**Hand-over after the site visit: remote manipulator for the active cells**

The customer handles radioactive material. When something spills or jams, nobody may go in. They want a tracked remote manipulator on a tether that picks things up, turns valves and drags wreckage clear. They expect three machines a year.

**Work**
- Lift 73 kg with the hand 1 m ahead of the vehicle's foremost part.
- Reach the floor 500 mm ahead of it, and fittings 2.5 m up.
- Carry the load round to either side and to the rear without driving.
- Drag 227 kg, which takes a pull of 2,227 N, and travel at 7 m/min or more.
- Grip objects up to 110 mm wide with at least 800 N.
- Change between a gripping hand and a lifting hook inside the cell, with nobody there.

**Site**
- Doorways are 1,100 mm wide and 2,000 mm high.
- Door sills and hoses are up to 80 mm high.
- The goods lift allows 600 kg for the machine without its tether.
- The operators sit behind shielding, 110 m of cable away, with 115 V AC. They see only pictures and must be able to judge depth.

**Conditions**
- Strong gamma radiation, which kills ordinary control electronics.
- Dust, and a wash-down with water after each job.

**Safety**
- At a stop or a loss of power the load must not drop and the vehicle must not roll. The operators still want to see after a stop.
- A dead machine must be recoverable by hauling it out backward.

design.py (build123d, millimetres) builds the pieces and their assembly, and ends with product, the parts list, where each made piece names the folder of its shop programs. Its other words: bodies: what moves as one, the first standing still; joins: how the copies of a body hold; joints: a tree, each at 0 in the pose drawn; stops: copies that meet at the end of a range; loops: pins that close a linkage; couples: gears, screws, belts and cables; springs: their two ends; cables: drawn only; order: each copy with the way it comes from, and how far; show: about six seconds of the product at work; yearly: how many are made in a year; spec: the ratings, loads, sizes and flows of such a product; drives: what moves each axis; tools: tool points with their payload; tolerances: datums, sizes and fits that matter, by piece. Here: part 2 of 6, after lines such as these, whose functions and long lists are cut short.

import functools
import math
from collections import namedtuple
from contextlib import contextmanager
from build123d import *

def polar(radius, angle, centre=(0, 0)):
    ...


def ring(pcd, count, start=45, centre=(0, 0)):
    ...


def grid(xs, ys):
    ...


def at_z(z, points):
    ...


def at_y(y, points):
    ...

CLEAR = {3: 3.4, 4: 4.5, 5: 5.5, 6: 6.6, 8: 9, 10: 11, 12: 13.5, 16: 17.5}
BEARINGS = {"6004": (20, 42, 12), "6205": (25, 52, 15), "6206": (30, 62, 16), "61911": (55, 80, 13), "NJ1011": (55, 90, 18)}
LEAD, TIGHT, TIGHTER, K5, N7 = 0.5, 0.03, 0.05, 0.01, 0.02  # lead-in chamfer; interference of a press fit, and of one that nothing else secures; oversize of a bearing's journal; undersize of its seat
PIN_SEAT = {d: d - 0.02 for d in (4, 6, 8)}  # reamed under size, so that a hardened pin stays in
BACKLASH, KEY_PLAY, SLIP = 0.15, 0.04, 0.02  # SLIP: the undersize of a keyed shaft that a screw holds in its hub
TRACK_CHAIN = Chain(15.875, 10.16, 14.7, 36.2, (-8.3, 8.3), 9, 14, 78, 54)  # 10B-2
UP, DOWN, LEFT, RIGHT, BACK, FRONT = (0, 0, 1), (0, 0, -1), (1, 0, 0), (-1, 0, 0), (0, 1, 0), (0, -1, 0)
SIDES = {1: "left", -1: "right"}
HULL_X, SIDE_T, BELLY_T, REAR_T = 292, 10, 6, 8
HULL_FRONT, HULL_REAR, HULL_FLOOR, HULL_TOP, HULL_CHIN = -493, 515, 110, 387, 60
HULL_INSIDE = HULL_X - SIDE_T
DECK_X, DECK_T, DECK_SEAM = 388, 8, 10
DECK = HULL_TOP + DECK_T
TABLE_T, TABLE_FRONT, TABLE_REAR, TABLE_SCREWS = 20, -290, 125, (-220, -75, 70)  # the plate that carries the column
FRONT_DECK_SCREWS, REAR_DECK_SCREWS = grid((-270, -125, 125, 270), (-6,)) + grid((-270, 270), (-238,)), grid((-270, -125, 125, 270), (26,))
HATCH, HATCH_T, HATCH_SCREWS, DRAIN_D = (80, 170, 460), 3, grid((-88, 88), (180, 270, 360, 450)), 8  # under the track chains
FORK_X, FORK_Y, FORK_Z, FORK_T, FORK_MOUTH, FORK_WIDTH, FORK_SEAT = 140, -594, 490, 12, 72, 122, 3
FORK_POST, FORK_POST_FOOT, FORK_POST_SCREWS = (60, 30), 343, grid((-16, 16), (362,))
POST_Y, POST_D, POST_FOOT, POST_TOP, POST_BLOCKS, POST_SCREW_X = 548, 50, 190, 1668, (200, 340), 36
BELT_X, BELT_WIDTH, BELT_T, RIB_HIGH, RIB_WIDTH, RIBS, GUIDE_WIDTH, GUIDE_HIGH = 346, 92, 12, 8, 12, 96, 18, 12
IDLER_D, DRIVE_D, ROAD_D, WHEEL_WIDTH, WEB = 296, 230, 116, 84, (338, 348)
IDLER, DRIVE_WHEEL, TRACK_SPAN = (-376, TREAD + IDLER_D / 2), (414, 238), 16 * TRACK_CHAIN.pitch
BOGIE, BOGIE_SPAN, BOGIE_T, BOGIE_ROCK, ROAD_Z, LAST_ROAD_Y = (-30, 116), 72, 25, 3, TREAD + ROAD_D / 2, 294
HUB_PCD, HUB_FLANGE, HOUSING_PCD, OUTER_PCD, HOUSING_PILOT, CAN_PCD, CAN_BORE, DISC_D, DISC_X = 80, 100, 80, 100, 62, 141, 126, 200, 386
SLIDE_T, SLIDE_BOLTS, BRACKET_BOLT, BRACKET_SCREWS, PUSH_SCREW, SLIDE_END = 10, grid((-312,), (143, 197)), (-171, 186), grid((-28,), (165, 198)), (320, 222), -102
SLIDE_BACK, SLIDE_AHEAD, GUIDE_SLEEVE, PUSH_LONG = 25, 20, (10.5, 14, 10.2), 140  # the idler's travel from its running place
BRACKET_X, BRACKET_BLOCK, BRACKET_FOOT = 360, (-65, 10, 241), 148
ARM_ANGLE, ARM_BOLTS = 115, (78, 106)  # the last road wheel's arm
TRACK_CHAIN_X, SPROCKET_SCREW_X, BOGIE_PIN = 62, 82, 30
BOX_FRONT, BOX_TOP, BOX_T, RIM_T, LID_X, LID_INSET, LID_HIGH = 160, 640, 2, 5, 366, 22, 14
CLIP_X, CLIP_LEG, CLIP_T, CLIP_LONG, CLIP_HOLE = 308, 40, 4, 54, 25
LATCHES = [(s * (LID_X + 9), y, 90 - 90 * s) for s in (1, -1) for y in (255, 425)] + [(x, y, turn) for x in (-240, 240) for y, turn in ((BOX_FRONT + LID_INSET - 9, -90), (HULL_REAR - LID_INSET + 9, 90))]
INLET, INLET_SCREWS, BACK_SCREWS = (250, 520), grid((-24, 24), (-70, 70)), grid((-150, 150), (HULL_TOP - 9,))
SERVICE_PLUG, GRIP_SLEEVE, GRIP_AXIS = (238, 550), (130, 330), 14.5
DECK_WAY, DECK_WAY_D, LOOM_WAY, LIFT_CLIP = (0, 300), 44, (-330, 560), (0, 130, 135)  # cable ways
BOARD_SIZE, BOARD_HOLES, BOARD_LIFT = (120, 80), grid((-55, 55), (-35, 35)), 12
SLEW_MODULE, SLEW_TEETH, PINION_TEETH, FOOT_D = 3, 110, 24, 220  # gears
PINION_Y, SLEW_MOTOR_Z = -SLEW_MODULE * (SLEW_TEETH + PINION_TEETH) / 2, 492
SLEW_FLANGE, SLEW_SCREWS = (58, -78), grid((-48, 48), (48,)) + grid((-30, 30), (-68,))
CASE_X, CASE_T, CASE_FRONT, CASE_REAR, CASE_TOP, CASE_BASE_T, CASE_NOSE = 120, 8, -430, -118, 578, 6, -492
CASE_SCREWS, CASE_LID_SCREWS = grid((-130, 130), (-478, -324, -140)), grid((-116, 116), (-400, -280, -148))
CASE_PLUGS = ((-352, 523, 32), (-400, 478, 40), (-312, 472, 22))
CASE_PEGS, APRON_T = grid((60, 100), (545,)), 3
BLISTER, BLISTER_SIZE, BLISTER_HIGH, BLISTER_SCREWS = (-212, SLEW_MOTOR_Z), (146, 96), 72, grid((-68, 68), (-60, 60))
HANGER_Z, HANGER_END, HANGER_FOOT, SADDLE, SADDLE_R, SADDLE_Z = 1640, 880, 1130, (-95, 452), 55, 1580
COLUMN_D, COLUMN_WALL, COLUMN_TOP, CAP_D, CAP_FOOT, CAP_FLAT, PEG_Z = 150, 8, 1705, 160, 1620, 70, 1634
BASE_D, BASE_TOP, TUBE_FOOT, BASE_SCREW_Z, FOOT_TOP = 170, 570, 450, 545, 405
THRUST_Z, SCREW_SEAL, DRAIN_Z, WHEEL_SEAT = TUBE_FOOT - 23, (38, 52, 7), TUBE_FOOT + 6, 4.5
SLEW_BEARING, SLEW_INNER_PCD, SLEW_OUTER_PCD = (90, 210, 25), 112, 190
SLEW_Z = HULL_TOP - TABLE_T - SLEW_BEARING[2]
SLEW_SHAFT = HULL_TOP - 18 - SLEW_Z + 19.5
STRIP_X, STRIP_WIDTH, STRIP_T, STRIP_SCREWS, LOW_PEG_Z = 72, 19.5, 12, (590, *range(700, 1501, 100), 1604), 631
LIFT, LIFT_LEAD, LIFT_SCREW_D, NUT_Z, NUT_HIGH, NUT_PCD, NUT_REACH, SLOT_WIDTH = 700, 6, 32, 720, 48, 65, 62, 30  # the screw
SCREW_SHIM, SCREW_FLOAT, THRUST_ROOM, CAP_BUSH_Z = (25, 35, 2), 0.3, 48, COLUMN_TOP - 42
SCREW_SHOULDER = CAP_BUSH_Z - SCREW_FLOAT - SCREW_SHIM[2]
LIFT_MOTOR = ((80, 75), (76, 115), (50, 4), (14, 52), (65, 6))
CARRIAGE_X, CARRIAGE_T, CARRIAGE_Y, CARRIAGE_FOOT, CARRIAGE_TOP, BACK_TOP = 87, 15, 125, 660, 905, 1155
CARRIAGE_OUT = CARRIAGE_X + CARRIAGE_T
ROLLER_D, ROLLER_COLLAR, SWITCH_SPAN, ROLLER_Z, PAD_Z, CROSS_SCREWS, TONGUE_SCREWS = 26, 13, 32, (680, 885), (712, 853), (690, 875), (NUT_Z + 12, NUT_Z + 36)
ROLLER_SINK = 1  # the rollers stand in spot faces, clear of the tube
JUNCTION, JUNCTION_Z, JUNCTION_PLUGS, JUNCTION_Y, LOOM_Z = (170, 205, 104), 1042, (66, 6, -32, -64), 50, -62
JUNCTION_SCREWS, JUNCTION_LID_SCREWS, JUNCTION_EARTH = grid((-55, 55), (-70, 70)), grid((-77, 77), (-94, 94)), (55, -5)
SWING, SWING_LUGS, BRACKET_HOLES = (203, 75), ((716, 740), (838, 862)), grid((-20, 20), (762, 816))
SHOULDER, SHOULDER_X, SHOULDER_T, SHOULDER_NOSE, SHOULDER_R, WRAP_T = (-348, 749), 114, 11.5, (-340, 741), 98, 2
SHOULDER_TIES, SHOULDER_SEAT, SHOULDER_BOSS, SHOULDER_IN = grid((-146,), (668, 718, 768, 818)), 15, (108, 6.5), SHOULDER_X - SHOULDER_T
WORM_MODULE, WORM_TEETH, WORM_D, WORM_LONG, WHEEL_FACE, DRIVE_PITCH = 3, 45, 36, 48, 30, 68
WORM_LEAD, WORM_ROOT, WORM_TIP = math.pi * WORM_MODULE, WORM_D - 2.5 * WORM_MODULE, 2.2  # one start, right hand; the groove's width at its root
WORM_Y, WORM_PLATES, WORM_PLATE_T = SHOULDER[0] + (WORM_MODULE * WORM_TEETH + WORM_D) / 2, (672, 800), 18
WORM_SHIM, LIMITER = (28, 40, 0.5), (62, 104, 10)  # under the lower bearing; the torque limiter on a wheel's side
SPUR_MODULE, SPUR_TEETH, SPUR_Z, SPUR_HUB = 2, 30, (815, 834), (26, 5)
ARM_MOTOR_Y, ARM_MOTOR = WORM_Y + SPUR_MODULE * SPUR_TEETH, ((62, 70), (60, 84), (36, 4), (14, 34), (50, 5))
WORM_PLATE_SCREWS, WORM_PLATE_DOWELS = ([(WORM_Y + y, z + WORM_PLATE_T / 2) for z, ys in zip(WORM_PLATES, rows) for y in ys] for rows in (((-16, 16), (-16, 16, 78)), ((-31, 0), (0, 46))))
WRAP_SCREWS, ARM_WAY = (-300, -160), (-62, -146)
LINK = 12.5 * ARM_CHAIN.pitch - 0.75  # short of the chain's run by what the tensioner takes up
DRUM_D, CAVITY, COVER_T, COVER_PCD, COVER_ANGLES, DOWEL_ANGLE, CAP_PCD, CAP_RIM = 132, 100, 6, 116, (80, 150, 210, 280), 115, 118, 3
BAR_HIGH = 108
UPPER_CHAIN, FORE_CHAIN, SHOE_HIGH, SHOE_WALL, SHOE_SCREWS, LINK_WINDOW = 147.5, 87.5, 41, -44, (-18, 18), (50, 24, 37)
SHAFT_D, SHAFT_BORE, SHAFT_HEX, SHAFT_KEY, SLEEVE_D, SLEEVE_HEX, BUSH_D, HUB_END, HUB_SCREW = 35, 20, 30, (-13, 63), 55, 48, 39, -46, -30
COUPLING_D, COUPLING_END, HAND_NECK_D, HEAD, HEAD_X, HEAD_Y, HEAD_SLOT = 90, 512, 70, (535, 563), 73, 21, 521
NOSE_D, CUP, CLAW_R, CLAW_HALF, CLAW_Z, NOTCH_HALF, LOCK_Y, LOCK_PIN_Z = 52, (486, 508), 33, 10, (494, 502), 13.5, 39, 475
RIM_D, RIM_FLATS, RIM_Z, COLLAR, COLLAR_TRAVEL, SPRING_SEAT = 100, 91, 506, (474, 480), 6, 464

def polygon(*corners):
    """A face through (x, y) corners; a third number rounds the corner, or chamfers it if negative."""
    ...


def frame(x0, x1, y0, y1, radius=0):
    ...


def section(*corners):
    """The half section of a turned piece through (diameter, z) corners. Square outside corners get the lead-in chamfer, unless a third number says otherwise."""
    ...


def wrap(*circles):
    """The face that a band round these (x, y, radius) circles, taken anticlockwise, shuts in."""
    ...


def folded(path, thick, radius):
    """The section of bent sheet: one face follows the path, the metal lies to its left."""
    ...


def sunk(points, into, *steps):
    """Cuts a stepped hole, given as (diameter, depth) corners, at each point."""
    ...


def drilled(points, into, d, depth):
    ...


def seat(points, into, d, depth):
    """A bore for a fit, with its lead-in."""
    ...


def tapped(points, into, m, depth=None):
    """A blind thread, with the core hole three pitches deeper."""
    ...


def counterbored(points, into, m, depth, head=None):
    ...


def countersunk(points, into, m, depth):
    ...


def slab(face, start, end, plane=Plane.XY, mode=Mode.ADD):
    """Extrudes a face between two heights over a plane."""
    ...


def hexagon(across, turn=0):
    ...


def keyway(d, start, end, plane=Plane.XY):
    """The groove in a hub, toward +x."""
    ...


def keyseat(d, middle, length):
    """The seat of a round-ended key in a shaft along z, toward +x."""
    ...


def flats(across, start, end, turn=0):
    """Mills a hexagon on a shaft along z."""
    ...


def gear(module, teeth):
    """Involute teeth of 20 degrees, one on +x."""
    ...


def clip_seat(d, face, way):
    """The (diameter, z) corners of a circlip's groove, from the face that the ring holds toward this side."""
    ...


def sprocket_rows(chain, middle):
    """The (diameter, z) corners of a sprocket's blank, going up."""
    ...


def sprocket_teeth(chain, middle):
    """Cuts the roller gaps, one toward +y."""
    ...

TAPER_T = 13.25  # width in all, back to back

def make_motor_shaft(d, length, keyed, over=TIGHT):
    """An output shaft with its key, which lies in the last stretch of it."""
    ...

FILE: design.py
def make_track_sprocket():
    with BuildPart() as sprocket:
        rows = sprocket_rows(TRACK_CHAIN, TRACK_CHAIN_X)
        revolve(section((25, rows[0][1]), *rows[1:-1], (46, rows[-1][1]), (46, 87), (32, 87), (32, 88), (25, 88)), Axis.Z)
        sprocket_teeth(TRACK_CHAIN, TRACK_CHAIN_X)
        keyway(25, 40, 88)
        drilled([(-23, 0, SPROCKET_SCREW_X)], LEFT, 6, 12)
    return sprocket.part


def make_motor_can():
    """The disc between the wheels closes the can over the track motor's tail."""
    with BuildPart() as can:
        revolve(section((CAN_BORE, HULL_X), (156, HULL_X), (156, DISC_X - 6), (DISC_D, DISC_X - 6), (DISC_D, DISC_X), (0, DISC_X), (0, DISC_X - 6), (CAN_BORE, DISC_X - 6)), Axis.Z)
        tapped(at_z(HULL_X, ring(CAN_PCD, 4)), UP, 6)
    return can.part


def tension_slide(side):
    with BuildPart() as slide:
        slab(polygon((IDLER[0] - 44, IDLER[1] - 44, 30), (SLIDE_END - 100, IDLER[1] - 44, 10), (SLIDE_END - 80, 144, 10), (SLIDE_END, 144, 3), (SLIDE_END, 264, 3), (-300, 264, 20), (IDLER[0] - 44, IDLER[1] + 34, 30)), 0, SLIDE_T)
        with BuildSketch():
            for centres, width in ((SLIDE_BOLTS, GUIDE_SLEEVE[1] + 0.2), ([BRACKET_BOLT], CLEAR[16])):
                with Locations(*((y + (SLIDE_AHEAD - SLIDE_BACK) / 2, z) for y, z in centres)):
                    SlotCenterToCenter(SLIDE_AHEAD + SLIDE_BACK, width)
        extrude(amount=SLIDE_T, mode=Mode.SUBTRACT)
        countersunk(at_z(0, ring(52, 4, 45, IDLER)), UP, 8, SLIDE_T)
        if side < 0:
            mirror(about=Plane.YZ, mode=Mode.REPLACE)
    return slide.part


def make_left_slide():
    return tension_slide(1)


def make_right_slide():
    return tension_slide(-1)


def make_tension_lug():
    with BuildPart() as lug:
        slab(frame(-16, 16, 0, 32, 2), 0, 12)
    return lug.part


def bogie_bracket(side):
    front, rear, top = BRACKET_BLOCK
    with BuildPart() as bracket:
        slab(polygon((BRACKET_BOLT[0] - 23, BRACKET_FOOT, 4), (rear, BRACKET_FOOT, 4), (rear, top, 4), (front, top, 4), (front, 174, 9), (BRACKET_BOLT[0] + 23, 174, 9), (BRACKET_BOLT[0] + 23, BRACKET_BOLT[1] + 23, 22), (BRACKET_BOLT[0] - 23, BRACKET_BOLT[1] + 23, 22)), HULL_X, BRACKET_X)
        slab(polygon((BOGIE[0] - 20, BRACKET_FOOT + 5), (BOGIE[0] - 20, BOGIE[1] - 20, 20), (BOGIE[0] + 20, BOGIE[1] - 20, 20), (BOGIE[0] + 20, BRACKET_FOOT + 5)), HULL_X, BELT_X - BOGIE_T / 2 - 0.25)
        with BuildSketch(Plane.XY.offset(HULL_X)):  # the cutter's radius beside the lug
            for way in (-1, 1):
                add(frame(*sorted((BOGIE[0] + way * 20, BOGIE[0] + way * 29)), BRACKET_FOOT - 9, BRACKET_FOOT))
                with Locations((BOGIE[0] + way * 29, BRACKET_FOOT - 9)):
                    Circle(9, mode=Mode.SUBTRACT)
        extrude(amount=BELT_X - BOGIE_T / 2 - 0.25 - HULL_X)
        slab(frame(-220, SLIDE_END + SLIDE_BACK + 2, 100, 260), HULL_X, HULL_X + SLIDE_T, mode=Mode.SUBTRACT)
        drilled([(*BRACKET_BOLT, BRACKET_X)], DOWN, CLEAR[16], BRACKET_X - HULL_X)
        tapped(at_z(HULL_X, BRACKET_SCREWS), UP, 10)
        drilled([(*BOGIE, HULL_X)], UP, 12, 50)
        drilled([(*BOGIE, BELT_X + BOGIE_T / 2 + 0.25 - BOGIE_PIN)], UP, 16, 10)  # takes the end of the pin's shoulder
        drilled([(front, PUSH_SCREW[1], PUSH_SCREW[0])], LEFT, 12, 24)
        sunk([(rear, PUSH_SCREW[1], PUSH_SCREW[0])], RIGHT, (CLEAR[12], 0), (CLEAR[12], rear - front - 24), (0, rear - front - 24 + 0.3 * CLEAR[12]))
        if side < 0:
            mirror(about=Plane.YZ, mode=Mode.REPLACE)
    return bracket.part


def make_left_bogie_bracket():
    return bogie_bracket(1)


def make_right_bogie_bracket():
    return bogie_bracket(-1)


def make_bogie():
    drop = ROAD_Z - BOGIE[1]
    with BuildPart() as bogie:
        slab(wrap((-BOGIE_SPAN, drop, 30), (BOGIE_SPAN, drop, 30), (0, 0, 22)), -BOGIE_T / 2, BOGIE_T / 2)
        seat([(x, drop, BOGIE_T / 2) for x in (-BOGIE_SPAN, BOGIE_SPAN)], DOWN, 42 - N7, BOGIE_T)
        seat([(0, 0, BOGIE_T / 2)], DOWN, 22, BOGIE_T)
    return bogie.part


def make_wheel_arm():
    with BuildPart() as arm:
        slab(wrap((0, 0, 30), (ARM_BOLTS[1], 0, 17)), -BOGIE_T / 2, BOGIE_T / 2)
        seat([(0, 0, BOGIE_T / 2)], DOWN, 42 - N7, BOGIE_T)
        drilled([(x, 0, BOGIE_T / 2) for x in ARM_BOLTS], DOWN, CLEAR[10], BOGIE_T)
    return arm.part


def make_arm_block():
    with BuildPart() as block:
        slab(frame(ARM_BOLTS[0] - 15, ARM_BOLTS[1] + 15, -20, 20, 6), HULL_X, BELT_X - BOGIE_T / 2)
        drilled([(x, 0, HULL_X) for x in ARM_BOLTS], UP, CLEAR[10], 50)
    return block.part


def make_road_disc():
    with BuildPart() as disc:
        revolve(section((19.98, 12), (26, 12), (26, 14), (ROAD_D, 14, -1.5), (ROAD_D, 44, -1.5), (54, 44), (54, 25), (19.98, 25)), Axis.Z)
    return disc.part


def make_road_axle():
    with BuildPart() as axle:
        revolve(section((0, -33), (32, -33), (32, -25), (20 + K5, -25), (20 + K5, 21), (16, 21), (16, 46, -1.3), (0, 46)), Axis.Z)
        flats(27, -33, -25)
    return axle.part


# ---- Rear box and what it holds

def make_box_shell():
    with BuildPart() as shell:
        slab(folded([(-DECK_X, HULL_REAR), (-DECK_X, BOX_FRONT), (DECK_X, BOX_FRONT), (DECK_X, HULL_REAR)], BOX_T, 3), DECK, BOX_TOP - RIM_T)
        drilled(at_y(BOX_FRONT, grid((-CLIP_X, CLIP_X), (DECK + CLIP_HOLE,))), BACK, CLEAR[6], BOX_T)
        drilled(at_y(BOX_FRONT, [SERVICE_PLUG]), BACK, 16.5, BOX_T)
    return shell.part


def make_box_seal():
    """It is stuck to the deck and drawn at its free width of 10; the box's walls come down round it and press it to 9."""
    edge = lambda inset: frame(inset - DECK_X, DECK_X - inset, BOX_FRONT + inset, HULL_REAR + BOX_T - inset, 4 * (inset < 5))
    with BuildPart() as seal:
        slab(edge(1), 0, 10)
        slab(edge(11), 0, 10, mode=Mode.SUBTRACT)
    return seal.part


def make_box_back():
    with BuildPart() as back:
        slab(frame(-DECK_X, DECK_X, HULL_TOP - 16, BOX_TOP - RIM_T), 0, BOX_T)
        drilled(at_z(0, BACK_SCREWS), UP, CLEAR[6], BOX_T)
        drilled(at_z(0, [(INLET[0] + x, INLET[1] + z) for x, z in INLET_SCREWS]), UP, CLEAR[5], BOX_T)
        slab(frame(INLET[0] - 20, INLET[0] + 20, INLET[1] - 55, INLET[1] + 55, 5), 0, BOX_T, mode=Mode.SUBTRACT)
        drilled(at_z(0, [LOOM_WAY]), UP, 32, BOX_T)
    return back.part


def make_box_rim():
    with BuildPart() as rim:
        slab(polygon((-DECK_X, BOX_FRONT, 5), (DECK_X, BOX_FRONT, 5), (DECK_X, HULL_REAR + BOX_T), (-DECK_X, HULL_REAR + BOX_T)), 0, RIM_T)
        slab(frame(20 - LID_X, LID_X - 20, BOX_FRONT + LID_INSET + 20, HULL_REAR - LID_INSET - 20, 5), 0, RIM_T, mode=Mode.SUBTRACT)
        drilled([(x, y, 0) for x, y, _ in LATCHES], UP, 5, RIM_T)
    return rim.part


def make_box_lid():
    front, rear, corner = BOX_FRONT + LID_INSET, HULL_REAR - LID_INSET, 2 * BOX_T + 0.5
    with BuildPart() as lid:
        slab(folded([(rear, 0), (rear, LID_HIGH), (front, LID_HIGH), (front, 0)], BOX_T, BOX_T), corner - LID_X, LID_X - corner, Plane.YZ)
        slab(folded([(LID_X, 0), (LID_X, LID_HIGH), (-LID_X, LID_HIGH), (-LID_X, 0)], BOX_T, BOX_T), corner - rear, -front - corner, Plane.XZ)
    return lid.part


def make_lid_gasket():
    """It hangs under the lid, drawn at its free height of 14; the rim presses it to 12."""
    edge = lambda inset: frame(inset - LID_X, LID_X - inset, BOX_FRONT + LID_INSET + inset, HULL_REAR - LID_INSET - inset, 25 - inset)
    top = LID_HIGH - BOX_T
    with BuildPart() as gasket:
        slab(edge(5), top - 14, top)
        slab(edge(20), top - 14, top, mode=Mode.SUBTRACT)
    return gasket.part


def make_lid_latch():
    with BuildPart() as latch:
        slab(polygon((-8.5, 0), (8.5, 0), (8.5, LID_HIGH + 4), (-19, LID_HIGH + 4), (-19, LID_HIGH), (-8.5, LID_HIGH)), -19, 19, Plane.XZ)
        drilled([(0, 0, 0)], UP, CLEAR[5], LID_HIGH + 4)
    return latch.part


def make_box_clip():
    with BuildPart() as clip:
        slab(polygon((0, 0), (CLIP_LEG, 0), (CLIP_LEG, CLIP_T), (CLIP_T, CLIP_T), (CLIP_T, CLIP_LEG), (0, CLIP_LEG)), -CLIP_LONG / 2, CLIP_LONG / 2, Plane.YZ)
        drilled([(0, CLIP_HOLE, CLIP_T)], DOWN, CLEAR[6], CLIP_T)
        drilled([(0, CLIP_T, CLIP_HOLE)], FRONT, CLEAR[6], CLIP_T)
    return clip.part


def make_tether_socket():
    with BuildPart() as hood:
        slab(frame(-32, 32, -85, 85, 6), 0, 12)
        slab(frame(-28, 28, -78, 78, 8), 12, 85)
        slab(frame(-18, 18, -52, 52, 5), -22, 0)
        with Locations(Pos(0, 92, 52) * Rot(90, 0, 0)):
            Cylinder(19, 30)
        drilled(at_z(0, INLET_SCREWS), UP, 5, 12)
    return hood.part


def make_fuse_rail():
    with BuildPart() as rail:
        slab(frame(-160, 160, -17.5, 17.5), 0, 3)
        with BuildSketch(Plane.YZ.offset(-136)):
            add(polygon((-30, 3), (30, 3), (30, 35), (18, 35), (14, 58), (-14, 58), (-18, 35), (-30, 35)))
        extrude(amount=272)
        with Locations(*((x, 0, 50) for x in range(-128, 129, 8))):
            Box(1, 70, 40, mode=Mode.SUBTRACT)
        drilled([(x, 0, 0) for x in (-150, 150)], UP, CLEAR[5], 3)
    return rail.part


def make_contactor():
    with BuildPart() as contactor:
        slab(frame(-22, 22, -54, 54, 3), 0, 3)
        slab(frame(-22, 22, -40, 40), 3, 62)
        slab(frame(-22, 22, -22, 22), 62, 90)
        drilled([(0, y, 0) for y in (-47, 47)], UP, CLEAR[5], 3)
    return contactor.part


def make_power_supply():
    with BuildPart() as supply:
        slab(frame(-50, 50, -96, 96, 2), 0, 3)
        slab(frame(-50, 50, -78, 78, 2), 3, 60)
        with Locations(*((0, y, 60) for y in range(-60, 61, 12))):
            Box(76, 4, 4, mode=Mode.SUBTRACT)
        drilled([(0, y, 0) for y in (-88, 88)], UP, CLEAR[5], 3)
    return supply.part


def make_earth_tag():
    with BuildPart() as tag:
        slab(wrap((0, 0, 6), (0, 16, 2.5)), 0, 1)
        slab(frame(-2.5, 2.5, 10, 20), 0, 5)
        drilled([(0, 0, 0)], UP, 6.4, 1)
    return tag.part


def make_camera_board():
    with BuildPart() as board:
        slab(frame(-BOARD_SIZE[0] / 2, BOARD_SIZE[0] / 2, -BOARD_SIZE[1] / 2, BOARD_SIZE[1] / 2), 0, 1.6)
        drilled(at_z(0, BOARD_HOLES), UP, 3.2, 1.6)
    return board.part


# ---- Slew drive's case

def make_case_base():
    with BuildPart() as base:
        slab(frame(-138, 138, CASE_NOSE, CASE_REAR + 4, 4), 0, CASE_BASE_T)
        slab(frame(CASE_T + 2 - CASE_X, CASE_X - CASE_T - 2, CASE_FRONT + 20, CASE_REAR - CASE_T - 4, 6), 0, CASE_BASE_T, mode=Mode.SUBTRACT)
        drilled(at_z(0, CASE_SCREWS), UP, CLEAR[5], CASE_BASE_T)
    return base.part


def case_side(motor):
    with BuildPart() as side:
        slab(frame(CASE_FRONT, CASE_REAR, DECK + CASE_BASE_T, CASE_TOP), 0, CASE_T)
        tapped([(y, CASE_TOP, CASE_T / 2) for x, y in CASE_LID_SCREWS if x > 0], FRONT, 4)
        if motor:
            for y, z, d in CASE_PLUGS:
                drilled([(y, z, 0)], UP, d, CASE_T)
            drilled([(PINION_Y - 36, SLEW_MOTOR_Z, 0)], UP, 84, CASE_T)
            drilled([(BLISTER[0] + y, BLISTER[1] + z, 0) for y, z in BLISTER_SCREWS], UP, 5, CASE_T)
    return side.part


def make_case_left_side():
    return case_side(True)


def make_case_right_side():
    return case_side(False)


def make_case_back():
    with BuildPart() as back:
        slab(frame(CASE_T - CASE_X, CASE_X - CASE_T, DECK + CASE_BASE_T, CASE_TOP), 0, CASE_T)
    return back.part


def make_case_apron():
    with BuildPart() as apron:
        slab(folded([(CASE_NOSE + 4, DECK + CASE_BASE_T), (CASE_NOSE + 4, DECK + CASE_BASE_T + 22), (CASE_FRONT, 478), (CASE_FRONT, CASE_TOP)], APRON_T, 4), -CASE_X, CASE_X, Plane.YZ)
        drilled(at_y(CASE_FRONT, CASE_PEGS), FRONT, CLEAR[10], APRON_T)
    return apron.part


def make_case_lid():
    with BuildPart() as lid:
        slab(frame(-CASE_X - 3, CASE_X + 3, CASE_FRONT - 3, CASE_REAR + 2, 3), 0, 4)
        drilled(at_z(0, CASE_LID_SCREWS), UP, CLEAR[4], 4)
    return lid.part


def make_blister():
    """Covers the slew motor's tail."""
    with BuildPart() as cover:
        with BuildSketch():
            RectangleRounded(160, 146, 6)
        extrude(amount=5)
        with BuildSketch():
            SlotOverall(*BLISTER_SIZE)
        extrude(amount=BLISTER_HIGH)
        fillet(cover.edges().group_by(Axis.Z)[-1], 6)
        with BuildSketch():
            SlotOverall(BLISTER_SIZE[0] - 10, BLISTER_SIZE[1] - 10)
        extrude(amount=BLISTER_HIGH - 8, mode=Mode.SUBTRACT)
        drilled(at_z(0, BLISTER_SCREWS), UP, CLEAR[5], 5)
    return cover.part


@functools.cache
def make_hole_plug(d):
    with BuildPart() as plug:
        revolve(section((0, -CASE_T), (d + 0.6, -CASE_T), (d + 0.6, 0), (d + 5, 0, 0), (d + 4, 2), (d / 3, 2, 0), (d / 3, 0.5), (0, 0.5)), Axis.Z)
    return plug.part


# ---- Forks for the spare hands, and the hook hand

def make_fork_post():
    with BuildPart() as post:
        slab(frame(-FORK_POST[0] / 2, FORK_POST[0] / 2, FORK_POST_FOOT, FORK_Z), 0, FORK_POST[1])
        counterbored(at_z(FORK_POST[1], FORK_POST_SCREWS), DOWN, 6, FORK_POST[1], 6)
        tapped([(x, FORK_Z, FORK_POST[1] / 2) for x in (-16, 16)], FRONT, 6)
    return post.part


def make_fork():
    """A hand's rim drops into the seat, whose flats keep it from turning. The two horns then push the wrist's collar back, so that a quarter turn of the spindle frees or takes the hand."""
    back, mouth, half, gap = HULL_FRONT - FORK_Y, FORK_MOUTH / 2, FORK_WIDTH / 2, RIM_FLATS / 2 + 0.3
    with BuildPart() as fork:
        slab(polygon((-30, back, 3), (-30, back - 34, 10), (-half, 36, 30), (-half + 4, -44, 8), (-mouth, -44, 8), (-mouth, mouth, mouth), (mouth, mouth, mouth), (mouth, -44, 8), (half - 4, -44, 8), (half, 36, 30), (30, back - 34, 10), (30, back, 3)), 0, FORK_T)
        drilled([(x, back - FORK_POST[1] / 2, 0) for x in (-16, 16)], UP, CLEAR[6], FORK_T)
        with BuildSketch(Plane.XY.offset(FORK_T)):
            Circle(RIM_D / 2 + 0.5)
            Rectangle(2 * gap, 2 * RIM_D, mode=Mode.INTERSECT)
            fillet([v for v in vertices() if abs(v.Y) > 1], 8.5)
        extrude(amount=-FORK_SEAT, mode=Mode.SUBTRACT)
        for s in SIDES:
            slab(frame(*sorted((s * gap, s * (half - 4))), -16, 16, 3), FORK_T, FORK_T - FORK_SEAT + COUPLING_END - COLLAR[1])
    return fork.part


def hand_cup(*outside):
    """A hand's half of the bayonet, with the hand's own (diameter, z) corners from the cup's mouth round to the axis."""
    (mouth, floor), (low, high) = CUP, CLAW_Z
    with BuildPart() as cup:
        revolve(section((NOSE_D, floor), (NOSE_D, high + 0.5, 0), (2 * CLAW_R + 1, high + 0.5), (2 * CLAW_R + 1, low), (NOSE_D, low, 0), (NOSE_D, mouth, -3), *outside), Axis.Z)
        slab(frame(-CLAW_R - 0.5, CLAW_R + 0.5, -NOTCH_HALF, NOTCH_HALF, 3.2), mouth, high + 0.5, mode=Mode.SUBTRACT)
        for s in SIDES:
            slab(frame(*sorted((s * RIM_FLATS / 2, s * RIM_D)), -RIM_D, RIM_D), mouth, COUPLING_END, mode=Mode.SUBTRACT)
            drilled([(0, s * LOCK_Y, mouth)], UP, 6.2, COUPLING_END - mouth)
    return cup.part


def make_hook_coupling():
    """Drawn where it sits on the spindle; its cup has room for the grip rod's whole stroke."""
    z = COUPLING_END
    return hand_cup((RIM_D, CUP[0]), (RIM_D, z), (HAND_NECK_D, z), (HAND_NECK_D, z + 20), (92, z + 20), (92, z + 36), (60, z + 40), (60, z + 62), (CLEAR[10], z + 62), (CLEAR[10], z + 42, 0), (18, z + 42), (18, CUP[1], 0))


def make_hook():
    with BuildPart() as hook:
        slab(polygon((-26, 0), (-26, -120, 4), (12, -120, 6), (12, -170, 18), (-24, -170, 12), (-24, -156, 2), (-38, -156, 2), (-38, -192, 32), (34, -192, 36), (34, -110, 20), (26, -95, 20), (26, 0)), -7.5, 7.5)
        tapped([(0, 0, 0)], FRONT, 10)
        drilled([(0, y, 7.5) for y in (-45, -90)], DOWN, 6, 15)
    return hook.part


def make_hook_cheek():
    with BuildPart() as cheek:
        slab(frame(-14, 14, -135, -2, 3), 0, 8)
        drilled([(0, y, 0) for y in (-45, -90)], UP, CLEAR[6], 8)
    return cheek.part


# ---- Tether post

def make_post():
    with BuildPart() as post:
        with BuildSketch(Plane.XY.offset(POST_FOOT)):
            Circle(POST_D / 2)
            Circle(POST_D / 2 - 3, mode=Mode.SUBTRACT)
        extrude(amount=POST_TOP - POST_FOOT)
    return post.part


def make_post_block():
    back = HULL_REAR - POST_Y
    with BuildPart() as block:
        slab(frame(-46, 46, back, 38, 4), 0, 30)
        seat([(0, 0, 30)], DOWN, POST_D + 0.5, 30)
        drilled([(x, 38, 15) for x in (-POST_SCREW_X, POST_SCREW_X)], FRONT, CLEAR[8], 38 - back)
        drilled([(0, 38, 15)], FRONT, 8, 16)
    return block.part


def make_hanger_tube():
    with BuildPart() as tube:
        with BuildSketch():
            Circle(POST_D / 2)
            Circle(POST_D / 2 - 3, mode=Mode.SUBTRACT)
        extrude(amount=HANGER_END - POST_Y - POST_D / 2)
    return tube.part


def make_hanger_brace():
    start, top = POST_Y + POST_D / 2, HANGER_Z - POST_D / 2
    with BuildPart() as brace:
        slab(polygon((start, top), (start, HANGER_FOOT), (start + 20, HANGER_FOOT, 5), (HANGER_END - 20, top - 25, 10), (HANGER_END - 20, top)), -3, 3)
        slab(polygon((start + 25, top - 30, 12), (start + 25, HANGER_FOOT + 70, 6), (HANGER_END - 58, top - 30, 10)), -3, 3, mode=Mode.SUBTRACT)
    return brace.part


def make_saddle_arm():
    x, y = SADDLE[0], SADDLE[1] - POST_Y
    with BuildPart() as arm:
        slab(polygon((34, 0, 2), (-34, 0, 2), (-46, y + 34, 15), (x - SADDLE_R, y + 34), (x - SADDLE_R, y - 34), (x + SADDLE_R, y - 34), (x + SADDLE_R, y + 22, 12), (34, -40, 20)), 0, 6)
        drilled([(0, 0, 0)], UP, POST_D + 0.2, 6)
    return arm.part


def make_saddle():
    with BuildPart() as saddle:
        slab(folded([(SADDLE_R, 0), (SADDLE_R, SADDLE_R + 8), (-SADDLE_R, SADDLE_R + 8), (-SADDLE_R, 0)], 3, SADDLE_R - 3), -28, 28, Plane.XZ)
    return saddle.part


def make_tube_plug():
    with BuildPart() as plug:
        revolve(section((0, -14), (POST_D - 6 + TIGHT, -14), (POST_D - 6 + TIGHT, 0), (POST_D, 0, 0), (POST_D, 4, 2), (0, 4)), Axis.Z)
    return plug.part


# ---- Column, drawn about its own axis at its height over the floor

def make_turntable():
    with BuildPart() as table:
        slab(frame(-HULL_INSIDE, HULL_INSIDE, TABLE_FRONT, TABLE_REAR), 0, TABLE_T)
        drilled([(0, 0, 0)], UP, 156, TABLE_T)
        drilled([(0, PINION_Y, 0)], UP, 83, TABLE_T)
        drilled(at_z(0, ring(SLEW_OUTER_PCD, 8, 22.5)), UP, CLEAR[8], TABLE_T)
        drilled([(x, PINION_Y + y, 0) for x, y in SLEW_SCREWS], UP, 8, TABLE_T)
        drilled(at_z(0, FRONT_DECK_SCREWS + REAR_DECK_SCREWS), UP, 6, TABLE_T)
        for s in SIDES:
            tapped([(s * HULL_INSIDE, y, TABLE_T / 2) for y in TABLE_SCREWS], (-s, 0, 0), 8)
    return table.part


def make_foot_ring():
    with BuildPart() as foot:
        revolve(section((BASE_D + 2, HULL_TOP), (FOOT_D, HULL_TOP), (FOOT_D, FOOT_TOP, -1.5), (BASE_D + 2, FOOT_TOP)), Axis.Z)
        counterbored(at_z(FOOT_TOP, ring(SLEW_OUTER_PCD, 8, 22.5)), DOWN, 8, FOOT_TOP - HULL_TOP)
    return foot.part


def make_slew_bearing_outer():
    with BuildPart() as race:
        revolve(section((148, 0.5), (165, 0.5), (165, 0), (SLEW_BEARING[1], 0), (SLEW_BEARING[1], SLEW_BEARING[2]), (165, SLEW_BEARING[2]), (165, SLEW_BEARING[2] - 0.5), (148, SLEW_BEARING[2] - 0.5)), Axis.Z)
        drilled(at_z(0, ring(SLEW_OUTER_PCD, 8, 22.5)), UP, 8, SLEW_BEARING[2])
    return race.part


def make_slew_bearing_inner():
    with BuildPart() as race:
        revolve(section((SLEW_BEARING[0], 0), (147.9, 0), (147.9, SLEW_BEARING[2]), (SLEW_BEARING[0], SLEW_BEARING[2])), Axis.Z)
        drilled(at_z(0, ring(SLEW_INNER_PCD, 8, 22.5)), UP, CLEAR[8], SLEW_BEARING[2])
    return race.part


def make_column_base():
    """Its spigot centres the slewing ring and, under that, the slew wheel with the lift motor. The thrust bearing has room all round, and centres itself on the screw."""
    shoulder, foot, seal = SLEW_Z + SLEW_BEARING[2], SLEW_Z - WHEEL_SEAT + 0.5, TUBE_FOOT - SCREW_SEAL[2]
    with BuildPart() as base:
        revolve(section((32, foot), (SLEW_BEARING[0] - 0.04, foot), (SLEW_BEARING[0] - 0.04, shoulder), (136, shoulder), (136, HULL_TOP + 3), (BASE_D, HULL_TOP + 3), (BASE_D, BASE_TOP, -2),
                        (COLUMN_D + 0.3, BASE_TOP), (COLUMN_D + 0.3, TUBE_FOOT), (SCREW_SEAL[1], TUBE_FOOT), (SCREW_SEAL[1], seal), (THRUST_ROOM, seal), (THRUST_ROOM, THRUST_Z), (28, THRUST_Z), (28, SLEW_Z + 34), (32, SLEW_Z + 34)), Axis.Z)
        tapped(at_z(shoulder, ring(SLEW_INNER_PCD, 8, 22.5)), UP, 8)
        for x, y in ring(BASE_D, 4):
            countersunk([(x, y, BASE_SCREW_Z)], (-x, -y, 0), 6, 12)
        drilled([(0, BASE_D / 2, DRAIN_Z)], FRONT, DRAIN_D, 12)  # lets out the water that comes in at the slot
    return base.part


def make_slew_wheel():
    with BuildPart() as wheel:
        slab(gear(SLEW_MODULE, SLEW_TEETH), 0, 20)
        seat([(0, 0, 0)], UP, LIFT_MOTOR[2][0], 20)
        drilled(at_z(0, ring(SLEW_INNER_PCD, 8, 22.5)), UP, CLEAR[8], 20)
        drilled(at_z(0, ring(230, 6, 0)), UP, 60, 20)
        seat([(0, 0, 20)], DOWN, SLEW_BEARING[0], WHEEL_SEAT)
        counterbored(at_z(20 - WHEEL_SEAT, ring(LIFT_MOTOR[4][0], 4)), DOWN, 6, 20)
    return wheel.part


def spur(module, teeth, width, bore):
    with BuildPart() as wheel:
        slab(gear(module, teeth), 0, width)
        seat([(0, 0, 0)], UP, bore, width)
        keyway(bore, 0, width)
    return wheel.part


def make_slew_pinion():
    return spur(SLEW_MODULE, PINION_TEETH, 20, 20)


def make_slew_motor():
    top = SLEW_MOTOR_Z - HULL_TOP
    with BuildPart() as case:
        slab(frame(-SLEW_FLANGE[0], SLEW_FLANGE[0], SLEW_FLANGE[1], SLEW_FLANGE[0], 8), 0, 10)
        revolve(section((0, -18), (81.8, -18), (81.8, 0), (84, 0), (84, 60), (110, 70), (110, top + 34, 6), (60, top + 34), (60, top + 69, 3), (0, top + 69)), Axis.Z)  # the cam switches sit on top
        revolve(Pos(0, -36, top) * Rot(0, 90, 0) * section((0, -56), (44, -56), (44, 56), (78, 56), (78, 150, 0), (70, 150), (70, 162, 5), (0, 162)), Axis((0, -36, top), LEFT))
        drilled([(0, 0, -18)], UP, 20.2, 12)
        drilled(at_z(0, SLEW_SCREWS), UP, CLEAR[8], 10)
    return case.part


def make_slew_motor_shaft():
    """It ends 0.5 inside the pinion, so that the end screw draws the pinion against the collar."""
    with BuildPart() as shaft:
        add(make_motor_shaft(20, SLEW_SHAFT, 17, -SLIP))
        revolve(section((0, 0.5), (26, 0.5), (26, SLEW_SHAFT - 19.5), (0, SLEW_SHAFT - 19.5)), Axis.Z)
        drilled([(0, 0, SLEW_SHAFT)], DOWN, 8, 16)
    return shaft.part


def make_column_tube():
    half = STRIP_WIDTH / 2 + 0.01
    with BuildPart() as tube:
        with BuildSketch(Plane.XY.offset(TUBE_FOOT)):
            Circle(COLUMN_D / 2)
            Circle(COLUMN_D / 2 - COLUMN_WALL, mode=Mode.SUBTRACT)
        extrude(amount=CAP_FOOT - TUBE_FOOT)
        slab(frame(-SLOT_WIDTH / 2, SLOT_WIDTH / 2, NUT_Z - 18, NUT_Z + NUT_HIGH + LIFT + 18, 11), -COLUMN_D, 0, Plane.XZ, Mode.SUBTRACT)  # for the nut's tongue
        for s in SIDES:  # the strips lie in grooves, whose walls take the rollers' push
            slab(frame(-half, half, BASE_TOP - 12, CAP_FOOT + 20, 9), *sorted((s * STRIP_X, s * COLUMN_D)), Plane.YZ, Mode.SUBTRACT)
            drilled([(s * STRIP_X, 0, z) for z in STRIP_SCREWS[:-1]], (-s, 0, 0), 6, COLUMN_WALL)
            drilled([(s * STRIP_X, 0, STRIP_SCREWS[-1])], (-s, 0, 0), CLEAR[6], COLUMN_WALL)
        for x, y in ring(COLUMN_D, 4):
            drilled([(x, y, BASE_SCREW_Z)], (-x, -y, 0), 6, COLUMN_WALL + 3)
        drilled([(0, COLUMN_D / 2, DRAIN_Z)], FRONT, DRAIN_D + 0.5, COLUMN_WALL + 3)
    return tube.part


def make_guide_strip():
    with BuildPart() as strip:
        slab(frame(BASE_TOP + 4, CAP_FOOT - 2, -STRIP_WIDTH / 2, STRIP_WIDTH / 2), 0, STRIP_T)
        countersunk([(z, 0, STRIP_T) for z in STRIP_SCREWS], DOWN, 6, STRIP_T)
        drilled([(LOW_PEG_Z, 0, 0)], UP, 10, STRIP_T)
    return strip.part


def make_column_cap():
    spigot = COLUMN_D - 2 * COLUMN_WALL - 0.4
    with BuildPart() as cap:
        revolve(section((104, CAP_FOOT - 30), (spigot, CAP_FOOT - 30), (spigot, CAP_FOOT), (CAP_D, CAP_FOOT), (CAP_D, COLUMN_TOP, -1), (0, COLUMN_TOP), (0, COLUMN_TOP - 12), (32, COLUMN_TOP - 12), (32, CAP_BUSH_Z), (104, CAP_BUSH_Z)), Axis.Z)
        slab(frame(-CAP_D, CAP_D, -CAP_D, -CAP_FLAT), CAP_FOOT, COLUMN_TOP, mode=Mode.SUBTRACT)
        for s in SIDES:
            sunk([(s * CAP_D / 2, 0, PEG_Z)], (-s, 0, 0), (17, 0), (17, 1), (10, 1), (10, 32), (0, 32))
            drilled([(s * spigot / 2, 0, STRIP_SCREWS[-1])], (-s, 0, 0), 6, 20)
    return cap.part


def make_lift_screw():
    """Its keyed bore floats on the motor's shaft, so that only the bushes guide it; shims on its upper shoulder set its end float."""
    floor, top = SLEW_Z - 20 + LIFT_MOTOR[3][1] + 0.4, SCREW_SHOULDER + 28
    with BuildPart() as screw:
        revolve(section((0, floor), (14.2, floor), (14.2, SLEW_Z + 4), (25, SLEW_Z + 4), (25, THRUST_Z + 15), (SCREW_SEAL[0], THRUST_Z + 15), (SCREW_SEAL[0], TUBE_FOOT + 15), (LIFT_SCREW_D, TUBE_FOOT + 15),
                        (LIFT_SCREW_D, SCREW_SHOULDER), (25, SCREW_SHOULDER), (25, top), (0, top)), Axis.Z)
        keyway(14, SLEW_Z, floor)
    return screw.part


def make_lift_nut():
    with BuildPart() as nut:
        revolve(section((LIFT_SCREW_D + 0.2, -12), (80, -12), (80, 0), (49.9, 0), (49.9, NUT_HIGH), (LIFT_SCREW_D + 0.2, NUT_HIGH)), Axis.Z)
        drilled(at_z(0, ring(NUT_PCD, 4)), DOWN, CLEAR[6], 12)
    return nut.part


def make_nut_carrier():
    with BuildPart() as carrier:
        slab(polygon((-38, -38, 16), (38, -38, 16), (38, 40, 16), (16, NUT_REACH), (-16, NUT_REACH), (-38, 40, 16)), 0, NUT_HIGH)
        seat([(0, 0, 0)], UP, 50, NUT_HIGH)
        tapped(at_z(0, ring(NUT_PCD, 4)), UP, 6)
        tapped([(0, NUT_REACH, z - NUT_Z) for z in TONGUE_SCREWS], FRONT, 10)
    return carrier.part

def make_nut_tongue():
    with BuildPart() as tongue:
        slab(frame(1 - SLOT_WIDTH / 2, SLOT_WIDTH / 2 - 1, NUT_Z, NUT_Z + NUT_HIGH, 2), 0, CARRIAGE_Y - CARRIAGE_T - NUT_REACH)
        drilled([(0, z, 0) for z in TONGUE_SCREWS], UP, CLEAR[10], CARRIAGE_Y)
    return tongue.part


# ---- Carriage. Side plates are drawn in (y, z), cross plates in (x, z).

def rollers():
    reach = STRIP_WIDTH / 2 + ROLLER_D / 2 + 0.05
    return grid((-reach, reach), ROLLER_Z)


def cross_screws():
    return grid((CARRIAGE_T / 2 - CARRIAGE_Y, CARRIAGE_Y - CARRIAGE_T / 2), CROSS_SCREWS)


def carriage_side(side):
    floor, roof = SHOULDER_NOSE[1] - SHOULDER_R + 1, SHOULDER_NOSE[1] + SHOULDER_R - 1
    with BuildPart() as plate:
        slab(polygon((CARRIAGE_Y, CARRIAGE_FOOT), (CARRIAGE_Y, CARRIAGE_TOP), (-CARRIAGE_Y, CARRIAGE_TOP), (-CARRIAGE_Y, roof), (-166, roof, 3), (-166, floor, 3), (-100, floor, 10), (-84, CARRIAGE_FOOT, 10)), 0, CARRIAGE_T)
        drilled(at_z(0, rollers()), UP, ROLLER_COLLAR, CARRIAGE_T)
        drilled(at_z(0, rollers()), UP, ROLLER_D + 2, ROLLER_SINK)
        drilled(at_z(0, SHOULDER_TIES), UP, 10, CARRIAGE_T)
        drilled(at_z(0, grid((0,), PAD_Z)), UP, 12, CARRIAGE_T)
        drilled([(SWING[1] + y, z, 0) for y, z in BRACKET_HOLES], UP, 8, CARRIAGE_T)
        countersunk(at_z(CARRIAGE_T, cross_screws()), DOWN, 6, CARRIAGE_T)
        if side > 0:
            for z, into in ((CARRIAGE_TOP, FRONT), (CARRIAGE_FOOT, BACK)):
                tapped([(s * SWITCH_SPAN / 2, z, CARRIAGE_T / 2) for s in SIDES], into, 4, 7.5)
        else:
            mirror(about=Plane.YZ, mode=Mode.REPLACE)
    return plate.part


def make_left_carriage_side():
    return carriage_side(1)


def make_right_carriage_side():
    return carriage_side(-1)


def cross_plate(foot, top):
    with BuildPart() as plate:
        slab(frame(-CARRIAGE_X, CARRIAGE_X, foot, top), 0, CARRIAGE_T)
        for s in SIDES:
            tapped([(s * CARRIAGE_X, z, CARRIAGE_T / 2) for z in CROSS_SCREWS], (-s, 0, 0), 6)
    return plate.part


def make_carriage_front():
    return cross_plate(SHOULDER_NOSE[1] - SHOULDER_R + 1, CARRIAGE_TOP)


def make_carriage_back():
    with BuildPart() as plate:
        add(cross_plate(CARRIAGE_FOOT, BACK_TOP))
        drilled([(0, z, 0) for z in TONGUE_SCREWS], UP, CLEAR[10], CARRIAGE_T)
        drilled([(x, JUNCTION_Z + z, 0) for x, z in JUNCTION_SCREWS + [JUNCTION_EARTH]], UP, 6, CARRIAGE_T)
    return plate.part


def make_cam_follower():
    """Its eccentric collar sets the play at the strip; collar and stud are drawn on one axis and the roller fast to them."""
    with BuildPart() as roller:
        revolve(section((0, -12.5), (ROLLER_D, -12.5), (ROLLER_D, -0.5), (17, -0.5), (17, 0), (ROLLER_COLLAR - 0.02, 0), (ROLLER_COLLAR - 0.02, 10), (10, 10), (10, 23), (0, 23)), Axis.Z)
        slab(hexagon(4), -12.5, -8, mode=Mode.SUBTRACT)
    return roller.part


def make_guide_pad():
    """It is screwed in until its brass pad is 0.1 off the strip, and locked."""
    with BuildPart() as pad:
        revolve(section((0, 0), (9, 0), (9, 2), (12, 2, -1), (12, 30, -1), (0, 30)), Axis.Z)
        slab(hexagon(6), 24, 30, mode=Mode.SUBTRACT)
    return pad.part


def make_limit_switch():
    """The plunger meets its peg at the end of the lift, trips after 1 and goes 6; it is drawn rigid."""
    span = SWITCH_SPAN
    with BuildPart() as switch:
        slab(frame(-span / 2 - 6, span / 2 + 6, -7, 7, 2), 0, 4)
        slab(frame(5 - span / 2, span / 2 - 5, -7, 7, 2), 4, 14)
        revolve(section((0, 14), (6, 14), (6, 20.8, 2), (0, 20.8)), Axis.Z)
        drilled([(s * span / 2, 0, 0) for s in SIDES], UP, CLEAR[4], 4)
    return switch.part


def make_junction_box():
    wide, high, deep = JUNCTION
    with BuildPart() as box:
        slab(frame(-wide / 2, wide / 2, -high / 2, high / 2, 5), 0, deep)
        with BuildSketch(Plane.XY.offset(6)):
            add(frame(6 - wide / 2, wide / 2 - 6, 16 - high / 2, high / 2 - 16, 11))
        extrude(amount=deep, mode=Mode.SUBTRACT)
        drilled(at_z(0, JUNCTION_SCREWS + [JUNCTION_EARTH]), UP, CLEAR[6], 6)
        drilled([(0, y, 0) for y in (-45, 45)], UP, 4, 6)
        tapped(at_z(deep, JUNCTION_LID_SCREWS), DOWN, 4)
        for s in SIDES:
            drilled([(s * wide / 2, y, JUNCTION_Y) for y in JUNCTION_PLUGS], (-s, 0, 0), 16, 6)
    return box.part


def make_junction_lid():
    with BuildPart() as lid:
        slab(frame(-JUNCTION[0] / 2, JUNCTION[0] / 2, -JUNCTION[1] / 2, JUNCTION[1] / 2, 5), 0, 3)
        drilled(at_z(0, JUNCTION_LID_SCREWS), UP, CLEAR[4], 3)
        drilled([(0, LOOM_Z, 0)], UP, 32, 3)
    return lid.part


def make_terminal_strip():
    with BuildPart() as strip:
        slab(frame(-22, 22, -52, 52, 2), 0, 4)
        slab(frame(-22, 22, -38, 38), 4, 26)
        with Locations(*((x, y, 26) for x in (-12, 12) for y in range(-32, 33, 8))):
            Cylinder(2.5, 8, mode=Mode.SUBTRACT)
        drilled([(0, y, 0) for y in (-45, 45)], UP, CLEAR[4], 4)
    return strip.part


def make_round_plug():
    """A panel receptacle with its cable plug; the wires pass through it."""
    with BuildPart() as plug:
        revolve(section((12, -6), (16, -6), (16, 0), (21, 0), (21, 4), (18, 4), (18, 9), (24, 9), (24, 24), (20, 24), (20, 38), (16, 44), (16, 50), (12, 50)), Axis.Z)
    return plug.part


def make_panel_nut():
    with BuildPart() as nut:
        slab(hexagon(19), 0, 3)
        drilled([(0, 0, 0)], UP, 16, 3)
    return nut.part


def make_grommet(bore, hole, wall):
    with BuildPart() as grommet:
        revolve(section((bore, -wall - 2), (hole + 6, -wall - 2), (hole + 6, -wall, 0), (hole, -wall), (hole, 0), (hole + 6, 0, 0), (hole + 4, 4), (bore, 4)), Axis.Z)
    return grommet.part


# ---- Shoulder housing and its three drives

def shoulder_side(side):
    y, z = SHOULDER_NOSE
    with BuildPart() as plate:
        slab(polygon((-CARRIAGE_Y, z - SHOULDER_R), (-CARRIAGE_Y, z + SHOULDER_R), (y - SHOULDER_R, z + SHOULDER_R, SHOULDER_R), (y - SHOULDER_R, z - SHOULDER_R, SHOULDER_R)), 0, SHOULDER_T)
        with BuildSketch():
            with Locations(SHOULDER):
                Circle(SHOULDER_BOSS[0] / 2)
        extrude(amount=-SHOULDER_BOSS[1])
        seat([(*SHOULDER, SHOULDER_T)], DOWN, BEARINGS["NJ1011"][1] - N7, SHOULDER_SEAT)
        drilled([(*SHOULDER, SHOULDER_T)], DOWN, 82, SHOULDER_T + SHOULDER_BOSS[1])
        seat(at_z(SHOULDER_T, WORM_PLATE_DOWELS), DOWN, PIN_SEAT[8], SHOULDER_T)
        countersunk(at_z(SHOULDER_T, SHOULDER_TIES), DOWN, 10, SHOULDER_T)
        countersunk(at_z(SHOULDER_T, WORM_PLATE_SCREWS), DOWN, 8, SHOULDER_T)
        drilled(at_z(0, ring(CAP_PCD, 3, 60, SHOULDER)), UP, 4, SHOULDER_T)
        for way in (-1, 1):
            tapped([(at, z + way * SHOULDER_R, SHOULDER_T / 2) for at in WRAP_SCREWS], (0, -way, 0), 4)
        if side < 0:
            mirror(about=Plane.YZ, mode=Mode.REPLACE)
    return plate.part


def make_left_shoulder_side():
    return shoulder_side(1)


def make_right_shoulder_side():
    return shoulder_side(-1)


def make_shoulder_shim():
    """It fills the gap that lets the finished shoulder slide over the carriage."""
    (y, low), (_, high) = SHOULDER_TIES[0], SHOULDER_TIES[-1]
    with BuildPart() as shim:
        slab(frame(y - 19, y + 19, low - 19, high + 19, 3), 0, SHOULDER_IN - CARRIAGE_OUT)
        drilled(at_z(0, SHOULDER_TIES), UP, CLEAR[10], 1)
    return shim.part


def make_shoulder_wrap():
    (y, z), r = SHOULDER_NOSE, SHOULDER_R + WRAP_T
    with BuildPart() as cover:
        slab(folded([(-CARRIAGE_Y, z + r), (y - r, z + r), (y - r, z - r), (-CARRIAGE_Y, z - r)], WRAP_T, SHOULDER_R), -SHOULDER_X, SHOULDER_X, Plane.YZ)
        for way in (-1, 1):
            drilled(at_z(z + way * r, grid((SHOULDER_T / 2 - SHOULDER_X, SHOULDER_X - SHOULDER_T / 2), WRAP_SCREWS)), (0, 0, -way), CLEAR[4], WRAP_T)
        drilled([(*ARM_WAY, z + r)], DOWN, 18, WRAP_T)
    return cover.part


def worm_plate(upper):
    """Drawn about the middle worm; the bearings' seats face each other. Dowels place it and take the worms' thrust."""
    lanes, reach = (-DRIVE_PITCH, 0, DRIVE_PITCH), ARM_MOTOR_Y - WORM_Y
    ends = lambda s, holes: [(s * SHOULDER_IN, y - WORM_Y, WORM_PLATE_T / 2) for y, z in holes if (z > SHOULDER[1]) == upper]
    with BuildPart() as plate:
        slab(frame(-SHOULDER_IN, SHOULDER_IN, *((-26, reach + 34) if upper else (-40, 28))), 0, WORM_PLATE_T)
        seat([(x, 0, WORM_PLATE_T * (not upper)) for x in lanes], UP if upper else DOWN, 40 - N7, TAPER_T + WORM_SHIM[2] * (not upper))
        drilled([(x, 0, 0) for x in lanes], UP, 33, WORM_PLATE_T)
        if upper:
            seat([(x, reach, 0) for x in lanes], UP, ARM_MOTOR[2][0], WORM_PLATE_T)
            counterbored([(*p, WORM_PLATE_T) for x in lanes for p in ring(ARM_MOTOR[4][0], 4, 45, (x, reach))], DOWN, 5, WORM_PLATE_T)
        for s in SIDES:
            tapped(ends(s, WORM_PLATE_SCREWS), (-s, 0, 0), 8, 11)
            seat(ends(s, WORM_PLATE_DOWELS), (-s, 0, 0), PIN_SEAT[8], 10)
    return plate.part


def make_upper_worm_plate():
    return worm_plate(True)


def make_lower_worm_plate():
    return worm_plate(False)


def make_worm():
    low, high, gear_z = WORM_PLATES[0] + WORM_PLATE_T - SHOULDER[1], WORM_PLATES[1] - SHOULDER[1], [z - SHOULDER[1] for z in SPUR_Z]
    tip, flank = WORM_D + 2 * WORM_MODULE, math.tan(math.radians(20))
    rise = (tip - WORM_ROOT) / 2 + 0.3
    with BuildPart() as worm:
        revolve(section((0, low - 13), (17 + K5, low - 13), (17 + K5, low), (23, low), (23, -WORM_LONG / 2), (tip, -WORM_LONG / 2, -2), (tip, WORM_LONG / 2, -2), (23, WORM_LONG / 2), (23, high), (17 + K5, high),
                        (17 + K5, gear_z[0]), (14 + TIGHT, gear_z[0]), (14 + TIGHT, gear_z[1], 0), *clip_seat(14, gear_z[1], 1), (14, gear_z[1] + 3), (0, gear_z[1] + 3)), Axis.Z)
        keyseat(14, sum(gear_z) / 2, 18)
        groove = Plane.XZ * polygon((WORM_ROOT / 2, -WORM_TIP / 2), (WORM_ROOT / 2 + rise, -WORM_TIP / 2 - rise * flank), (WORM_ROOT / 2 + rise, WORM_TIP / 2 + rise * flank), (WORM_ROOT / 2, WORM_TIP / 2))
        turn = Solid.sweep(groove, Edge.make_helix(WORM_LEAD, WORM_LEAD, WORM_D / 2), is_frenet=True)
        for k in range(-4, 4):
            add(Pos(0, 0, k * WORM_LEAD) * turn, mode=Mode.SUBTRACT)
    return worm.part


def make_worm_wheel():
    twist = math.degrees(WHEEL_FACE * WORM_MODULE / WORM_D / (WORM_MODULE * WORM_TEETH / 2))
    with BuildPart() as wheel:
        add(Solid.extrude_linear_with_rotation(Pos(0, 0, -WHEEL_FACE / 2) * Rot(0, 0, -twist / 2) * gear(WORM_MODULE, WORM_TEETH), (0, 0, 0), (0, 0, WHEEL_FACE), twist))
        revolve(section((LIMITER[0], WHEEL_FACE / 2, 0), (LIMITER[1], WHEEL_FACE / 2, 0), (LIMITER[1], WHEEL_FACE / 2 + LIMITER[2], -1), (LIMITER[0], WHEEL_FACE / 2 + LIMITER[2])), Axis.Z)
        slab(hexagon(SLEEVE_HEX), -WHEEL_FACE, WHEEL_FACE, mode=Mode.SUBTRACT)
    return wheel.part


def make_spur_gear():
    (hub, foot), long = SPUR_HUB, SPUR_Z[1] - SPUR_Z[0]
    with BuildPart() as wheel:
        slab(gear(SPUR_MODULE, SPUR_TEETH), foot, long)
        revolve(section((0, 0), (hub, 0), (hub, foot, 0), (0, foot)), Axis.Z)
        seat([(0, 0, 0)], UP, 14, long)
        keyway(14, 0, long)
    return wheel.part


# ---- Arm. A bar runs along x from its first pivot.

def bar_outline():
    half = BAR_HIGH / 2
    with BuildSketch() as outline:
        with Locations((0, 0), (LINK, 0)):
            Circle(DRUM_D / 2)
        add(frame(0, LINK, -half, half))
        fillet([v for v in outline.vertices() if abs(abs(v.Y) - half) < 1e-3], 12)
    return outline.sketch


def cover_screws():
    return [p for a in COVER_ANGLES for p in (polar(COVER_PCD / 2, a), polar(COVER_PCD / 2, 180 - a, (LINK, 0)))]


def cap_screws():
    return ring(CAP_PCD, 3, 60) + ring(CAP_PCD, 3, 0, (LINK, 0))


def cover_dowels():
    return [polar(COVER_PCD / 2, DOWEL_ANGLE), polar(COVER_PCD / 2, DOWEL_ANGLE + 180, (LINK, 0))]


def link_window(grow=0):
    long, wide = LINK_WINDOW[0] + 2 * grow, LINK_WINDOW[1] + 2 * grow
    return wrap(((wide - long) / 2, 0, wide / 2), ((long - wide) / 2, 0, wide / 2))


def trough(faces, floor):
    with BuildPart() as bar:
        slab(bar_outline(), *faces)
        slab(wrap((0, 0, CAVITY / 2), (LINK, 0, CAVITY / 2)), faces[0] + floor, faces[1], mode=Mode.SUBTRACT)
        tapped(at_z(faces[1], cover_screws()), DOWN, 6)
    return bar.part
